**Bench rack for 15 ml and 50 ml conical tubes**

**Who and why**
- Cell-culture and teaching labs use both tube sizes, and neither stands by itself. They want one rack for both.

**Capacity**
- Filling: 20 large and 30 small open tubes at once, all full.
- Waiting, capped: 20 large, or 30 small, or at least six of each.

**Tubes to fit**

| | 50 ml | 15 ml |
|---|---|---|
| Length with cap | 115 mm | 120 mm |
| Cap | 35.5 × 13 mm | 23 × 13 mm |
| Open neck | 32.5 mm | 19.5 mm |
| Body, below the neck | 29.3 mm | 16.9 mm |
| Cone | 28 to 6 mm over 15 mm | 15.6 to 5.5 mm over 22 mm |
| Customary sliding fit | 30.2 to 31 mm | 17.2 to 17.5 mm |
| Empty mass | 10 g | 5.5 g |

**Use**
- Tubes lean 2° at most, tips stay off the bench, and 40 mm or more stands free to grip.
- A small tube pushed home with 5 N lifts out without raising an otherwise empty rack.
- Full, the rack sags 2 mm at most, standing or carried by its ends. People will also lift it by the top.
- It survives a 50 N sideways knock.

**Size and shipping**
- Footprint within 230 × 190 mm, for refrigerator shelves.
- Empty mass 160 g or less.
- Packed thickness 35 mm or less. Anything the customer puts together needs no tools and no push over 50 N.

**Environment**
- -80 °C freezer to 121 °C steam for 20 minutes. It is sterilised empty and may be taken apart for it.
- Water, 70% ethanol, dilute bleach. It drains by itself after rinsing.

**Business**
- 50,000 racks a year.
- Works cost €2 or less, packed, tooling included.

The designer's answer:

## What fifty full tubes ask for

The contents weigh 20 × 50 + 30 × 15 = 1,450 g and the tubes 20 × 10 + 30 × 5.5 = 365 g. That is 1.82 kg, or 17.8 N; I size for 19 N. The other cases are a 50 N knock at the top, a thumb's push during assembly, and a full rack lifted by its top.

## Fitting two grids into one footprint

| Option | Result at the brief's limits | Verdict |
|---|---|---|
| Separate blocks, caps clear | With 1 mm between caps, a 4 × 5 large block takes 146 mm of the 230 mm. The rest holds 3 × 7 = 21 small places | Too few |
| Interleaved grids, all caps clear | Caps need 29.25 mm between centres. The largest pitch that fits, 41.4 mm, gives 29.27 mm, with nothing left for lean and 22% more plate | Too tight, too dear |
| Interleaved grids, open necks clear | Needs a pitch of 26.0 × √2 = 36.8 mm | Chosen, at 37 mm |

The large places form a 5 × 4 grid, and the small ones stand at their corners in a 6 × 5 grid. Large caps have 1.5 mm between them. The price is that a capped large tube blocks the four small places around it. Capped mixed loads are kept apart: eight large in the two columns at one end leave fifteen small places free.

The outer small holes and their edge webs then set the plate at 208 × 172 mm.

## Holding a cone upright

A tube needs a support low down and a guide higher up. A one-piece moulded box could give both, but it would ship at its full height. I use two plates on four push-in posts. Packed with the socket rims facing, they measure 10 + 7 + 8 + 3 = 28 mm, and the 9 mm posts lie in the 15 mm gap.

The base has open, countersunk seats. The cones rest on a 13 mm or 7.5 mm circle, 8 mm above the bench, which leaves the tips 3.2 and 3.6 mm clear. Open seats also drain, which closed cups would not.

The 50 ml cone, at 36° a side, slides free. The 15 ml cone, at 13°, wedges at a friction of 0.3. After a 5 N push it needs 5 × (0.292 − 0.224) / (0.292 + 0.224) = 0.7 N to free it. The rack weighs 1.4 N, so by this sum it stays down, but in an end column a friction of 0.31 would already tip it.

The guide holes are 30.3 and 17.3 mm, with a 1 mm rounded mouth. Their narrowest ring is 57 mm above the bench, 49 mm over the seat. A 50 ml tube is 28.6 mm across there and has 0.88 mm of play a side, so it leans atan(0.88/49) = 1.0°. The top face at 58 mm leaves 58 mm of an open large tube to grip.

## Keeping the floor flat

As a plain 3 mm beam carried by its short edges, the base has I = 172 × 3³/12 = 387 mm⁴. At E = 1,400 MPa it sags 5 × 19 × 208³ / (384 × 1,400 × 387) = 4.1 mm, twice the limit.

A plain plate 4.1 mm thick would match the ribbed one lengthwise. It nearly doubles the cooling time, (4.1/3)² = 1.9, and brings the rack close to its limit of 160 g. So I put ribs underneath: eight along, 4 mm high, and ten across, 5 mm high, all 1.5 mm thick. The eight raise I to about 990 mm⁴ and cut the sag to 1.6 mm before the seats are counted.

The ribs run in pairs 21 mm apart, which threads them between the large and small seats. The outer pairs across run into the feet. The feet are 7 mm high, so the deepest ribs stay 2 mm above the bench.

## Posts that push in and have to stay

Screws or clips would add parts, tools or slides in the mould. A friction peg needs none, and any catch for lifting by the top must be moulded on without them. Each post is a cross of four ribs, 9 mm across and 30 mm between shoulders, with a 13 mm peg at each end. Both ends are alike, so it cannot go in upside down.

- **Finding the socket:** a 4.8 mm nose enters a 7.9 mm mouth, which catches it from 1.5 mm aside.
- **Grip:** peg and bore taper together by 0.6° a side. Each peg rib has two small crush ribs, 0.1 mm tight on the diameter, and the set nearer the tip starts to bite 0.05 / tan 0.6° = 4.8 mm before the peg is home.
- **Push:** eight crests of 0.3 × 1 mm at 50 MPa and a friction of 0.3 give 36 N. If they stay elastic I estimate 57 N.
- **No rocking:** the two sets sit 2 and 9 mm from the shoulder, near the ends of the 10 mm bore.
- **Knock:** each post takes 12.5 N at a 15 mm lever, 188 N·mm. The peg's root, with a section modulus of about 16 mm³, sees 12 MPa, or about 20 MPa at its 0.7 mm root radius.

The flutes between the ribs leave each socket open from end to end, so the dishes around the upper tips drain.

## One plastic, three moulds

Polystyrene softens below 121 °C, polyethylene comes too close to melting, and bleach pits ordinary stainless wire. Polypropylene takes the steam and the cleaners, and it is cheap. At 50,000 racks and 200,000 posts a year, the €2 aim points to injection moulding with straight-pull tools and no slides.

| Piece | Material | Process | What it asks of the shape |
|---|---|---|---|
| Base plate, 1 | PP medical | Injection moulding | 3 mm wall; feet no thicker; ribs half as thick; 1 mm drafted lands under the countersinks instead of feather edges |
| Top plate, 1 | PP medical | Injection moulding | 3 mm wall; 1° draft; webs of at least 2.2 mm below the rounded mouths; parting under the rounded top edge |
| Post, 4 | PP medical | Injection moulding, lying in the parting plane | Thin cross instead of a thick bar; drafted ribs; crush ribs cut small in the tool and opened out until the push is right |

Nothing is bought in for the rack. The tubes and caps are the customer's.

## Putting it together

1. Stand the base on its feet.
2. Push in the four posts, down to their shoulders.
3. Lay the top plate on the pegs, rounded mouths up, and press beside each post in turn.
4. Tug each corner, then load the tubes.

## Check against the brief

| Target | Verdict |
|---|---|
| 20 + 30 open tubes | To be tested: at nominal sizes upright necks clear by only 0.16 mm, and they can touch when tubes lean |
| Capped loads | 30 small: met, with 37 − 23 = 14 mm between caps. 20 large, or 8 + 15, to be tested: upright large caps clear by 1.5 mm, but they can touch when tubes lean |
| Tube fits | Nominally within 30.2 to 31 mm and 17.2 to 17.5 mm: straight bores 30.34 to 30.40 mm and 17.34 to 17.40 mm. That leaves about 0.1 mm for moulding, so the first plates must be measured and the core pins corrected |
| Lean 2° | Met: 1.0° large, 0.7° small |
| 40 mm free to grip | Met: 58 mm or more, even without caps |
| Tips off the bench | Met unloaded, by 3.2 mm; under full load it rests on the sag test |
| Small tube lifts out | To be tested: 0.7 N against 1.4 N, but in an end column 0.66 × 180 = 119 N·mm tips the rack against 1.42 × 88 = 125 N·mm of its weight. If real tubes stick harder, the small seats need a stop under the tip |
| Sag 2 mm | To be tested. Estimates: 0.6 mm on the bench, 1.8 mm after long creep; 1.7 mm carried by the ends |
| Lifting by the top | Missed by friction alone: 5 N a post, against about 10 N of estimated grip once the plastic relaxes, and a jerk of 1 g doubles the load to 10 N. It needs the catch and the deeper webs described below |
| 50 N knock | To be tested: 20 MPa at the peg root |
| 230 × 190 mm | Met: 208 × 172 mm |
| 160 g | Met: 145 g |
| Packed 35 mm | Met: 28 mm |
| No tools, push 50 N | No tools: met. Push to be tested with the catch: 36 to 57 N without it |
| -80 to 121 °C | To be tested. PP is brittle when cold, so posts are not pulled then; for steam the rack is taken apart to save its grip |
| Cleaners | To be tested; PP is chosen for them |
| Draining | To be tested; seats and sockets are open |
| €2 | Not costed. One plastic, no slides, no fasteners and assembly by the customer serve it; moulds, mouldings and packing must be priced before release |

Weak spots still open: the thin webs bear only an estimated 25 N in the middle of the top plate, so it is pressed beside the posts. A stray push can still break them, and a full rack jerked up by its top puts 2 × 19 = 38 N on the plate; the webs must be made deeper and worked out for both. A 15 ml tube with a tip of 3 mm or less would practically reach the bench; the buyer must be asked whether such tubes are in use, as they need taller feet.

A full rack is better carried by its base, but people will take it by the top, and pegs that hold by friction alone can let go and drop up to fifty open tubes. Before release they need a catch that goes home within the 50 N push, comes free by hand for the steriliser and has held a full rack jerked up by both ends of its top. Its shape has to be worked out together with the crush ribs, because their 36 to 57 N leave little or nothing of the push for a catch. The model doesn't have this catch yet: its pegs still hold by friction alone.

design.py (build123d, millimetres) builds the pieces and their assembly, and ends with product, the parts list, where each made piece names the folder of its shop programs. Its other words: bodies: what moves as one, the first standing still; joins: how the copies of a body hold; joints: a tree, each at 0 in the pose drawn; loose: taken away before the rest moves; stops: copies that meet at the end of a range; order: each copy with the way it comes from, and how far; show: about six seconds of the product at work; prop: only held or worked on; carries: the load of its use; yearly: how many are made in a year; spec: the ratings, loads, sizes and flows of such a product.

FILE: design.py
"""Two-tier rack with twenty places for 50 ml and thirty for 15 ml conical tubes: two plates and four push-in posts."""
from math import pi, radians, tan
from typing import NamedTuple

from build123d import *


# Both plates; each has its origin in the middle of its underside
LENGTH = 208
WIDTH = 172
PLATE = 3
CORNER = 1
EDGE = 0.5  # radius of the upper edge
DRAFT = 1  # degrees
PITCH = 37  # takes 20 large capped tubes, 30 small ones, or both sizes a free place apart; open tubes fill all fifty places
COLUMNS, ROWS = 5, 4  # large places; the small ones stand at their corners
LARGE_PLACES = GridLocations(PITCH, PITCH, COLUMNS, ROWS).locations
SMALL_PLACES = GridLocations(PITCH, PITCH, COLUMNS + 1, ROWS + 1).locations

# Top plate
LARGE_HOLE = 30.3  # standard tube 50 hole, 30.2 to 31
SMALL_HOLE = 17.3  # standard tube 15 hole, 17.2 to 17.5
MOUTH = 1  # radius of the lead-in
DISH, DISH_DEPTH = 8.5, 1  # round the tip of each post; it drains between the peg's ribs

# Base plate
LARGE_SEAT, LARGE_SINK = 13, 17.5  # takes the cone of a 50 ml tube
SMALL_SEAT, SMALL_SINK = 7.5, 13  # takes the cone of a 15 ml tube
LAND = 1  # drafted bore under each countersink
SINK_BLEND = 2
FOOT_LENGTH = 28
FOOT_HEIGHT = 7
STIFFENER = 1.5  # a grid of ribs holds a full rack's sag under 2, on the bench or carried
STIFFENER_ACROSS, STIFFENER_ALONG = 5, 4  # heights
STIFFENER_SPAN = 21  # they run in pairs, either side of the large seats
STIFFENER_ROOT = 0.5  # radius of all inside corners under the plate

# Sockets, moulded on both plates
POST_SPAN_X = (COLUMNS - 1) * PITCH
POST_SPAN_Y = 157
POST_PLACES = GridLocations(POST_SPAN_X, POST_SPAN_Y, 2, 2).locations
SOCKET = 9.5
SOCKET_BORE = 6.5  # at the end where the peg enters
BORE_LENGTH = 10
BORE_DRAFT = 0.6  # degrees; the peg tapers with it
LEAD_IN = 0.7  # chamfer of its mouth
BASE_SOCKET_HEIGHT = BORE_LENGTH - PLATE
TOP_SOCKET_HEIGHT = BORE_LENGTH + DISH_DEPTH - PLATE
SOCKET_ROOT = 1  # radius

# Post
POST = 9
POST_LENGTH = 30  # from shoulder to shoulder
RIB = 2.4
RIB_ROOT = 0.5
PEG_LENGTH = 13
PEG_PLAY = 0.15  # on the diameter, beside the crush ribs
PEG_ROOT = 0.7  # radius at the shoulder; it lies in the socket's lead-in
NOSE, NOSE_LENGTH = 4.8, 1.5
INTERFERENCE = 0.1  # on the diameter, over the crush ribs; a peg goes home with about 40 N
CRUSH_WIDTH, CRUSH_LENGTH = 0.3, 1  # the crest of a crush rib
CRUSH_RAMP = 0.5  # long, at each end of the crest
CRUSH_PLACES = (2, 9)  # from the shoulder: a set at each end of the bore keeps the post from rocking

# Heights above the bench
POST_Z = FOOT_HEIGHT + PLATE + BASE_SOCKET_HEIGHT + POST_LENGTH / 2
TOP_Z = POST_Z + POST_LENGTH / 2 + TOP_SOCKET_HEIGHT


class Tube(NamedTuple):
    """A conical tube of the standard length and diameter, with its screw cap; the origin is at the tip."""
    length: float  # with the cap
    body: float  # diameter under the thread
    waist: float  # diameter where the cone begins
    cone: float
    tip: float
    thread: float
    cap: float
    flutes: int
    marks: range  # ml


TUBE_50 = Tube(length=115, body=29.3, waist=28, cone=15, tip=6, thread=32.5, cap=35.5, flutes=40, marks=range(5, 50, 5))
TUBE_15 = Tube(length=120, body=16.9, waist=15.6, cone=22, tip=5.5, thread=19.5, cap=23, flutes=24, marks=range(2, 15))
TUBE_WALL = 1
THREAD_PITCH = 3
CAP_HEIGHT = 13
CAP_ROOF = 2
BEVEL, BEVEL_HEIGHT, BEVEL_BLEND = 3, 2, 1.5  # the cap's shoulder
DIMPLE, DIMPLE_DEPTH = 6, 0.3  # in the middle of its crown
FLUTE, FLUTE_DEPTH = 1.6, 0.25
TICK, TICK_DEPTH, TICK_ARC = 0.5, 0.2, 40
FILLED_50 = [(1, 0), (0, 3), (1, 3)]  # column and row, from the front left
FILLED_15 = [(1, 2), (2, 2), (3, 2), (4, 2)]


def bore(depth):
    """The radius of a socket's bore, so far from its mouth."""
    return SOCKET_BORE / 2 - depth * tan(radians(BORE_DRAFT))


def socket_bore():
    """A socket's drafted bore with its lead-in, from the mouth up along z."""
    with BuildPart() as pin:
        with BuildSketch(Plane.XZ):
            Polygon((0, 0), (bore(0) + LEAD_IN, 0), (bore(LEAD_IN), LEAD_IN), (bore(BORE_LENGTH), BORE_LENGTH), (0, BORE_LENGTH), align=None)
        revolve(axis=Axis.Z)
    return pin.part


def make_top_plate():
    with BuildPart() as plate:
        with BuildSketch(Plane.XY.offset(PLATE)):
            RectangleRounded(LENGTH, WIDTH, CORNER)
            with Locations(LARGE_PLACES):
                Circle(LARGE_HOLE / 2, mode=Mode.SUBTRACT)
            with Locations(SMALL_PLACES):
                Circle(SMALL_HOLE / 2, mode=Mode.SUBTRACT)
        extrude(amount=-PLATE, taper=DRAFT)
        fillet(plate.faces().sort_by(Axis.Z)[-1].outer_wire().edges(), EDGE)
        # Sockets hang under the plate
        with BuildSketch():
            with Locations(POST_PLACES):
                Circle(SOCKET / 2)
        extrude(amount=-TOP_SOCKET_HEIGHT, taper=DRAFT)
        fillet(plate.edges(Select.LAST).filter_by_position(Axis.Z, 0, 0), SOCKET_ROOT)
        # The mouths of the guide holes are rounded
        top = plate.faces().sort_by(Axis.Z)[-1]
        fillet(top.inner_wires().edges(), MOUTH)
        # Each socket's bore ends in a shallow dish
        with Locations(POST_PLACES), Locations((0, 0, -TOP_SOCKET_HEIGHT)):
            add(socket_bore(), mode=Mode.SUBTRACT)
        with Locations(POST_PLACES), Locations((0, 0, PLATE - DISH_DEPTH / 2)):
            Cone(bore(BORE_LENGTH), DISH / 2, DISH_DEPTH, mode=Mode.SUBTRACT)
    return plate.part


def make_base_plate():
    with BuildPart() as upturned:
        with BuildSketch(Plane.XY.offset(-PLATE)):
            RectangleRounded(LENGTH, WIDTH, CORNER)
        extrude(amount=PLATE, taper=DRAFT)
        # Tab feet, flush with the long edges, one beside each post
        underside_width = WIDTH - 2 * PLATE * tan(radians(DRAFT))
        with BuildSketch():
            with GridLocations(POST_SPAN_X, underside_width - PLATE, 2, 2):
                Rectangle(FOOT_LENGTH, PLATE)
        extrude(amount=FOOT_HEIGHT, taper=DRAFT)
        # Stiffeners run both ways between the seats and end on each other; the outer ones across run on into the feet
        with BuildSketch():
            with GridLocations(PITCH, 0, COLUMNS, 1), GridLocations(STIFFENER_SPAN, 0, 2, 1):
                Rectangle(STIFFENER, (ROWS - 1) * PITCH + STIFFENER_SPAN + STIFFENER)
            with GridLocations(POST_SPAN_X, 0, 2, 1), GridLocations(STIFFENER_SPAN, 0, 2, 1):
                Rectangle(STIFFENER, underside_width - PLATE)
        extrude(amount=STIFFENER_ACROSS, taper=DRAFT)
        with BuildSketch():
            with GridLocations(0, PITCH, 1, ROWS), GridLocations(0, STIFFENER_SPAN, 1, 2):
                Rectangle(POST_SPAN_X + STIFFENER_SPAN, STIFFENER)
        extrude(amount=STIFFENER_ALONG, taper=DRAFT)
        fillet([edge for edge in upturned.edges() if edge.is_interior], STIFFENER_ROOT)
    with BuildPart() as plate:
        add(upturned.part.rotate(Axis.X, 180))
        fillet(plate.edges().group_by(Axis.Z)[-1], EDGE)
        # Sockets stand on the plate
        with BuildSketch(Plane.XY.offset(PLATE)):
            with Locations(POST_PLACES):
                Circle(SOCKET / 2)
        extrude(amount=BASE_SOCKET_HEIGHT, taper=DRAFT)
        fillet(plate.edges(Select.LAST).filter_by_position(Axis.Z, PLATE, PLATE), SOCKET_ROOT)
        with Locations(POST_PLACES), Locations((0, 0, BORE_LENGTH)):
            add(socket_bore(), rotation=(180, 0, 0), mode=Mode.SUBTRACT)
        # Open, countersunk seats centre the tips and drain
        for places, seat, sink in (LARGE_PLACES, LARGE_SEAT, LARGE_SINK), (SMALL_PLACES, SMALL_SEAT, SMALL_SINK):
            with Locations(places), Locations((0, 0, LAND / 2)):
                Cone(seat / 2 + LAND * tan(radians(DRAFT)), seat / 2, LAND, mode=Mode.SUBTRACT)
            with Locations(places), Locations((0, 0, (LAND + PLATE) / 2)):
                Cone(seat / 2, sink / 2, PLATE - LAND, mode=Mode.SUBTRACT)
            fillet(plate.edges(Select.LAST).filter_by_position(Axis.Z, PLATE, PLATE), SINK_BLEND)
    return plate.part


def make_post():
    """A cross of four ribs along x, stepped down to a ribbed peg at each end; either end may go down."""
    shoulder = POST_LENGTH / 2
    end = shoulder + PEG_LENGTH

    def on_peg(depth, oversize):
        return shoulder + depth, bore(depth) + oversize / 2

    # Each of a peg's four ribs carries two short crush ribs, which grip the bore
    with BuildPart() as crush_ribs:
        with BuildSketch():
            for place in CRUSH_PLACES:
                near, far = place - CRUSH_LENGTH / 2, place + CRUSH_LENGTH / 2
                Polygon((shoulder + place, 0), on_peg(far + CRUSH_RAMP, -PEG_PLAY), on_peg(far, INTERFERENCE),
                        on_peg(near, INTERFERENCE), on_peg(near - CRUSH_RAMP, -PEG_PLAY), align=None)
            mirror(about=Plane.YZ)
        revolve(axis=Axis.X)
        with BuildSketch(Plane.YZ):
            Rectangle(CRUSH_WIDTH, POST)
            Rectangle(POST, CRUSH_WIDTH)
        extrude(amount=end, both=True, mode=Mode.INTERSECT)
    with BuildPart() as post:
        with BuildSketch() as profile:
            Polygon((0, 0), (end, 0), (end, NOSE / 2), on_peg(PEG_LENGTH - NOSE_LENGTH, -PEG_PLAY), on_peg(0, -PEG_PLAY),
                    (shoulder, POST / 2), (0, POST / 2), align=None)
            fillet(profile.vertices().sort_by_distance((shoulder, 0, 0))[0], PEG_ROOT)
            mirror(about=Plane.YZ)
        revolve(axis=Axis.X)
        with BuildSketch(Plane.YZ) as cross:
            with PolarLocations(0, 4):
                Trapezoid(RIB, POST, 90 - DRAFT, align=(Align.CENTER, Align.MIN))
            fillet(cross.vertices().sort_by_distance((0, 0, 0))[:4], RIB_ROOT)
        extrude(amount=end, both=True, mode=Mode.INTERSECT)
        add(crush_ribs.part)
    return post.part


def conical_tube(size):
    neck = size.length - CAP_HEIGHT
    rim = size.length - CAP_ROOF
    tip, waist, body = (d / 2 - TUBE_WALL for d in (size.tip, size.waist, size.body))  # inside radii
    cone_volume = pi / 3 * (size.cone - TUBE_WALL) * (tip**2 + tip * waist + waist**2)
    with BuildPart() as tube:
        with BuildSketch(Plane.XZ):
            Polygon((0, 0), (size.tip / 2, 0), (size.waist / 2, size.cone), (size.body / 2, neck), (size.thread / 2, neck),
                    (size.thread / 2, rim), (body, rim), (body, neck), (waist, size.cone), (tip, TUBE_WALL), (0, TUBE_WALL), align=None)
        revolve(axis=Axis.Z)
        # Graduation, worked out from the inside shape
        flare = (body - waist) / (neck - size.cone)
        with BuildSketch(Plane.YZ.rotated((0, 0, 180 - TICK_ARC / 2))):
            for ml in size.marks:
                radius = (waist**3 + 3 * flare * (1000 * ml - cone_volume) / pi) ** (1 / 3)
                with Locations((radius + TUBE_WALL, size.cone + (radius - waist) / flare)):
                    Rectangle(2 * TICK_DEPTH, TICK)
        revolve(axis=Axis.Z, revolution_arc=TICK_ARC, mode=Mode.SUBTRACT)
    return tube.part


def screw_cap(size):
    skirt = size.length - CAP_HEIGHT
    with BuildPart() as cap:
        with BuildSketch(Plane.XY.offset(skirt)):
            Circle(size.cap / 2)
        extrude(amount=CAP_HEIGHT)
        chamfer(cap.edges().sort_by(Axis.Z)[-1], BEVEL, BEVEL_HEIGHT, reference=cap.faces().sort_by(Axis.Z)[-1])
        fillet(cap.edges().filter_by(GeomType.CIRCLE).sort_by(Axis.Z)[-2:], BEVEL_BLEND)
        with Locations((0, 0, size.length - DIMPLE_DEPTH / 2)):
            Cone(DIMPLE / 4, DIMPLE / 2, DIMPLE_DEPTH, mode=Mode.SUBTRACT)
        with BuildSketch(Plane.XY.offset(skirt)):
            Circle(size.thread / 2)
        extrude(amount=CAP_HEIGHT - CAP_ROOF, mode=Mode.SUBTRACT)
        # Fine flutes for the fingers
        with BuildSketch(Plane.XY.offset(skirt)):
            with PolarLocations((size.cap + FLUTE) / 2 - FLUTE_DEPTH, size.flutes, start_angle=180 / size.flutes):
                Circle(FLUTE / 2)
        extrude(amount=CAP_HEIGHT, mode=Mode.SUBTRACT)
    return cap.part


def make_tube_50():
    return conical_tube(TUBE_50)


def make_tube_15():
    return conical_tube(TUBE_15)


def make_cap_50():
    return screw_cap(TUBE_50)


def make_cap_15():
    return screw_cap(TUBE_15)


def seated(size, seat, places, rows, filled):
    """Where the tips of the tubes lie when their cones rest in the seats."""
    tip_z = FOOT_HEIGHT + LAND - size.cone * (seat - size.tip) / (size.waist - size.tip)
    return [places[column * rows + row].position + (0, 0, tip_z) for column, row in filled]


TIPS_50 = seated(TUBE_50, LARGE_SEAT, LARGE_PLACES, ROWS, FILLED_50)
TIPS_15 = seated(TUBE_15, SMALL_SEAT, SMALL_PLACES, ROWS + 1, FILLED_15)

if __name__ == "__main__":
    post = make_post()
    tube_50, cap_50, tube_15, cap_15 = make_tube_50(), make_cap_50(), make_tube_15(), make_cap_15()
    assembly = Compound(children=[
        Location((0, 0, FOOT_HEIGHT)) * make_base_plate(),  # Base plate-1
        *[place * Location((0, 0, POST_Z), (90, 0, 90)) * post for place in POST_PLACES],  # Post
        Location((0, 0, TOP_Z)) * make_top_plate(),  # Top plate-1
        *[Location(tip) * tube_50 for tip in TIPS_50],  # Tube 50
        *[Location(tip) * cap_50 for tip in TIPS_50],  # Cap 50
        *[Location(tip) * tube_15 for tip in TIPS_15],  # Tube 15
        *[Location(tip) * cap_15 for tip in TIPS_15],  # Cap 15
    ])

ORANGE = "#ee4f1c plastic"
RED = "#d42630 plastic"
LIFT = 125  # brings a tube's tip clear of its neighbours' caps
POSTS = [f"Post-{n + 1}" for n in range(len(POST_PLACES))]
TUBES = {f"{ml}-{n + 1}": tip for ml, tips in ((50, TIPS_50), (15, TIPS_15)) for n, tip in enumerate(tips)}


def thread(size, male):
    return [{"male": male, "d": size.thread, "pitch": THREAD_PITCH,
             "from": [0, 0, size.length - CAP_HEIGHT], "to": [0, 0, size.length - CAP_ROOF]}]


def tube_acts(name, size, newtons):
    """An empty, capped tube sinks into its place by its own weight, and is lifted out against it."""
    both = {"joint": f"lift {name}", "grip": f"Cap {name}", "at": list(TUBES[name] + (0, 0, size.length - CAP_HEIGHT / 2)),
            "hold": "Base plate-1", "by": [[f"Tube {name}", "Top plate-1"], [f"Tube {name}", "Base plate-1"]], "source": "worked"}
    return [{"act": "tube into hole", "from": LIFT, "to": 0, "curve": [[LIFT, -newtons], [0.2, -newtons], [0, 0]], **both},
            {"act": "tube from hole", "from": 0, "to": LIFT, "curve": [[0, 0], [0.2, newtons], [LIFT, newtons]], **both}]


product = {
    "name": "Rack for 15 ml and 50 ml conical tubes",
    "yearly": 50000,
    "pieces": {
        "Base plate": {"folder": "base_plate", "material": "PP medical", "finish": ORANGE},
        "Top plate": {"folder": "top_plate", "material": "PP medical", "finish": ORANGE},
        "Post": {"folder": "post", "material": "PP medical", "finish": ORANGE},
        "Tube 50": {"bought": "conical centrifuge tube 50 ml", "prop": True, "material": "PP medical", "finish": "clear",
                    "grams": 10, "threads": thread(TUBE_50, True)},
        "Cap 50": {"bought": "screw cap for a 50 ml tube", "prop": True, "material": "HDPE", "finish": RED,
                   "grams": 3, "threads": thread(TUBE_50, False)},
        "Tube 15": {"bought": "conical centrifuge tube 15 ml", "prop": True, "material": "PP medical", "finish": "clear",
                    "grams": 5.5, "threads": thread(TUBE_15, True)},
        "Cap 15": {"bought": "screw cap for a 15 ml tube", "prop": True, "material": "HDPE", "finish": RED,
                   "grams": 1.5, "threads": thread(TUBE_15, False)},
    },
    "bodies": {"rack": ["Base plate-1", "Top plate-1", *POSTS],
               **{f"tube {name}": [f"Tube {name}", f"Cap {name}"] for name in TUBES}},
    "joins": [[post, plate, "press"] for post in POSTS for plate in ("Base plate-1", "Top plate-1")],
    "joints": [{"name": f"lift {name}", "type": "slide", "on": "rack", "moves": f"tube {name}", "at": list(tip),
                "axis": [0, 0, 1], "range": [0, LIFT], "loose": True} for name, tip in TUBES.items()],
    "stops": [{"joint": f"lift {name}", "at": 0, "between": [f"Tube {name}", "Base plate-1"]} for name in TUBES],
    "order": [
        {"put": ["Base plate-1"]},
        {"put": POSTS, "from": [0, 0, 1], "travel": 20},
        {"put": ["Top plate-1"], "from": [0, 0, 1], "travel": 40},
        *[step for name in TUBES for step in (
            {"group": f"capped {name}", "steps": [{"put": [f"Tube {name}"]}, {"put": [f"Cap {name}"], "from": [0, 0, 1], "travel": 20}]},
            {"put": [f"@capped {name}"], "from": [0, 0, 1], "travel": LIFT})],
    ],
    "show": [
        {"move": {"lift 50-1": LIFT}, "seconds": 1.2},
        {"move": {"lift 15-4": LIFT}, "seconds": 1.2},
        {"move": {"lift 50-1": 0, "lift 15-2": LIFT}, "seconds": 1.2},
        {"move": {"lift 15-4": 0}, "seconds": 1.2},
        {"move": {"lift 15-2": 0}, "seconds": 1.2},
    ],
    "carries": [{"on": ["Base plate-1"], "newtons": 19}],
    "spec": {
        "size": [LENGTH, WIDTH, None],
        "grams": 145,
        "mates": [["Top plate-1", "tube 50 hole"], ["Top plate-1", "tube 15 hole"]],
        "wetted": ["Base plate-1", "Top plate-1", *POSTS],  # by spills and washing only
        "meets": ["water", "ethanol", "bleach", "autoclave"],  # autoclaved empty and pulled apart, so that the pegs keep their grip
        "range_c": [-80, 121],
        "loads": [{"on": "Top plate-1", "newtons": 50, "way": [0, 0, -1],
                   "at": [POST_SPAN_X / 2, -(POST_SPAN_Y + DISH) / 2 - EDGE, TOP_Z + PLATE]}],  # a thumb seats the plate on a post
        "acts": [
            *tube_acts("50-1", TUBE_50, 0.13),
            *tube_acts("15-4", TUBE_15, 0.07),  # it needs no push; if it gets one, its slender cone sticks with an eighth of that force
            {"act": "lift", "mate": "bench", "from": 0, "to": 50, "grip": "Base plate-1", "at": [LENGTH / 2, 0, FOOT_HEIGHT + PLATE / 2],
             "by": ["weight"], "curve": [[0, 0], [1, 2], [50, 2]], "source": "worked"},
        ],
    },
}
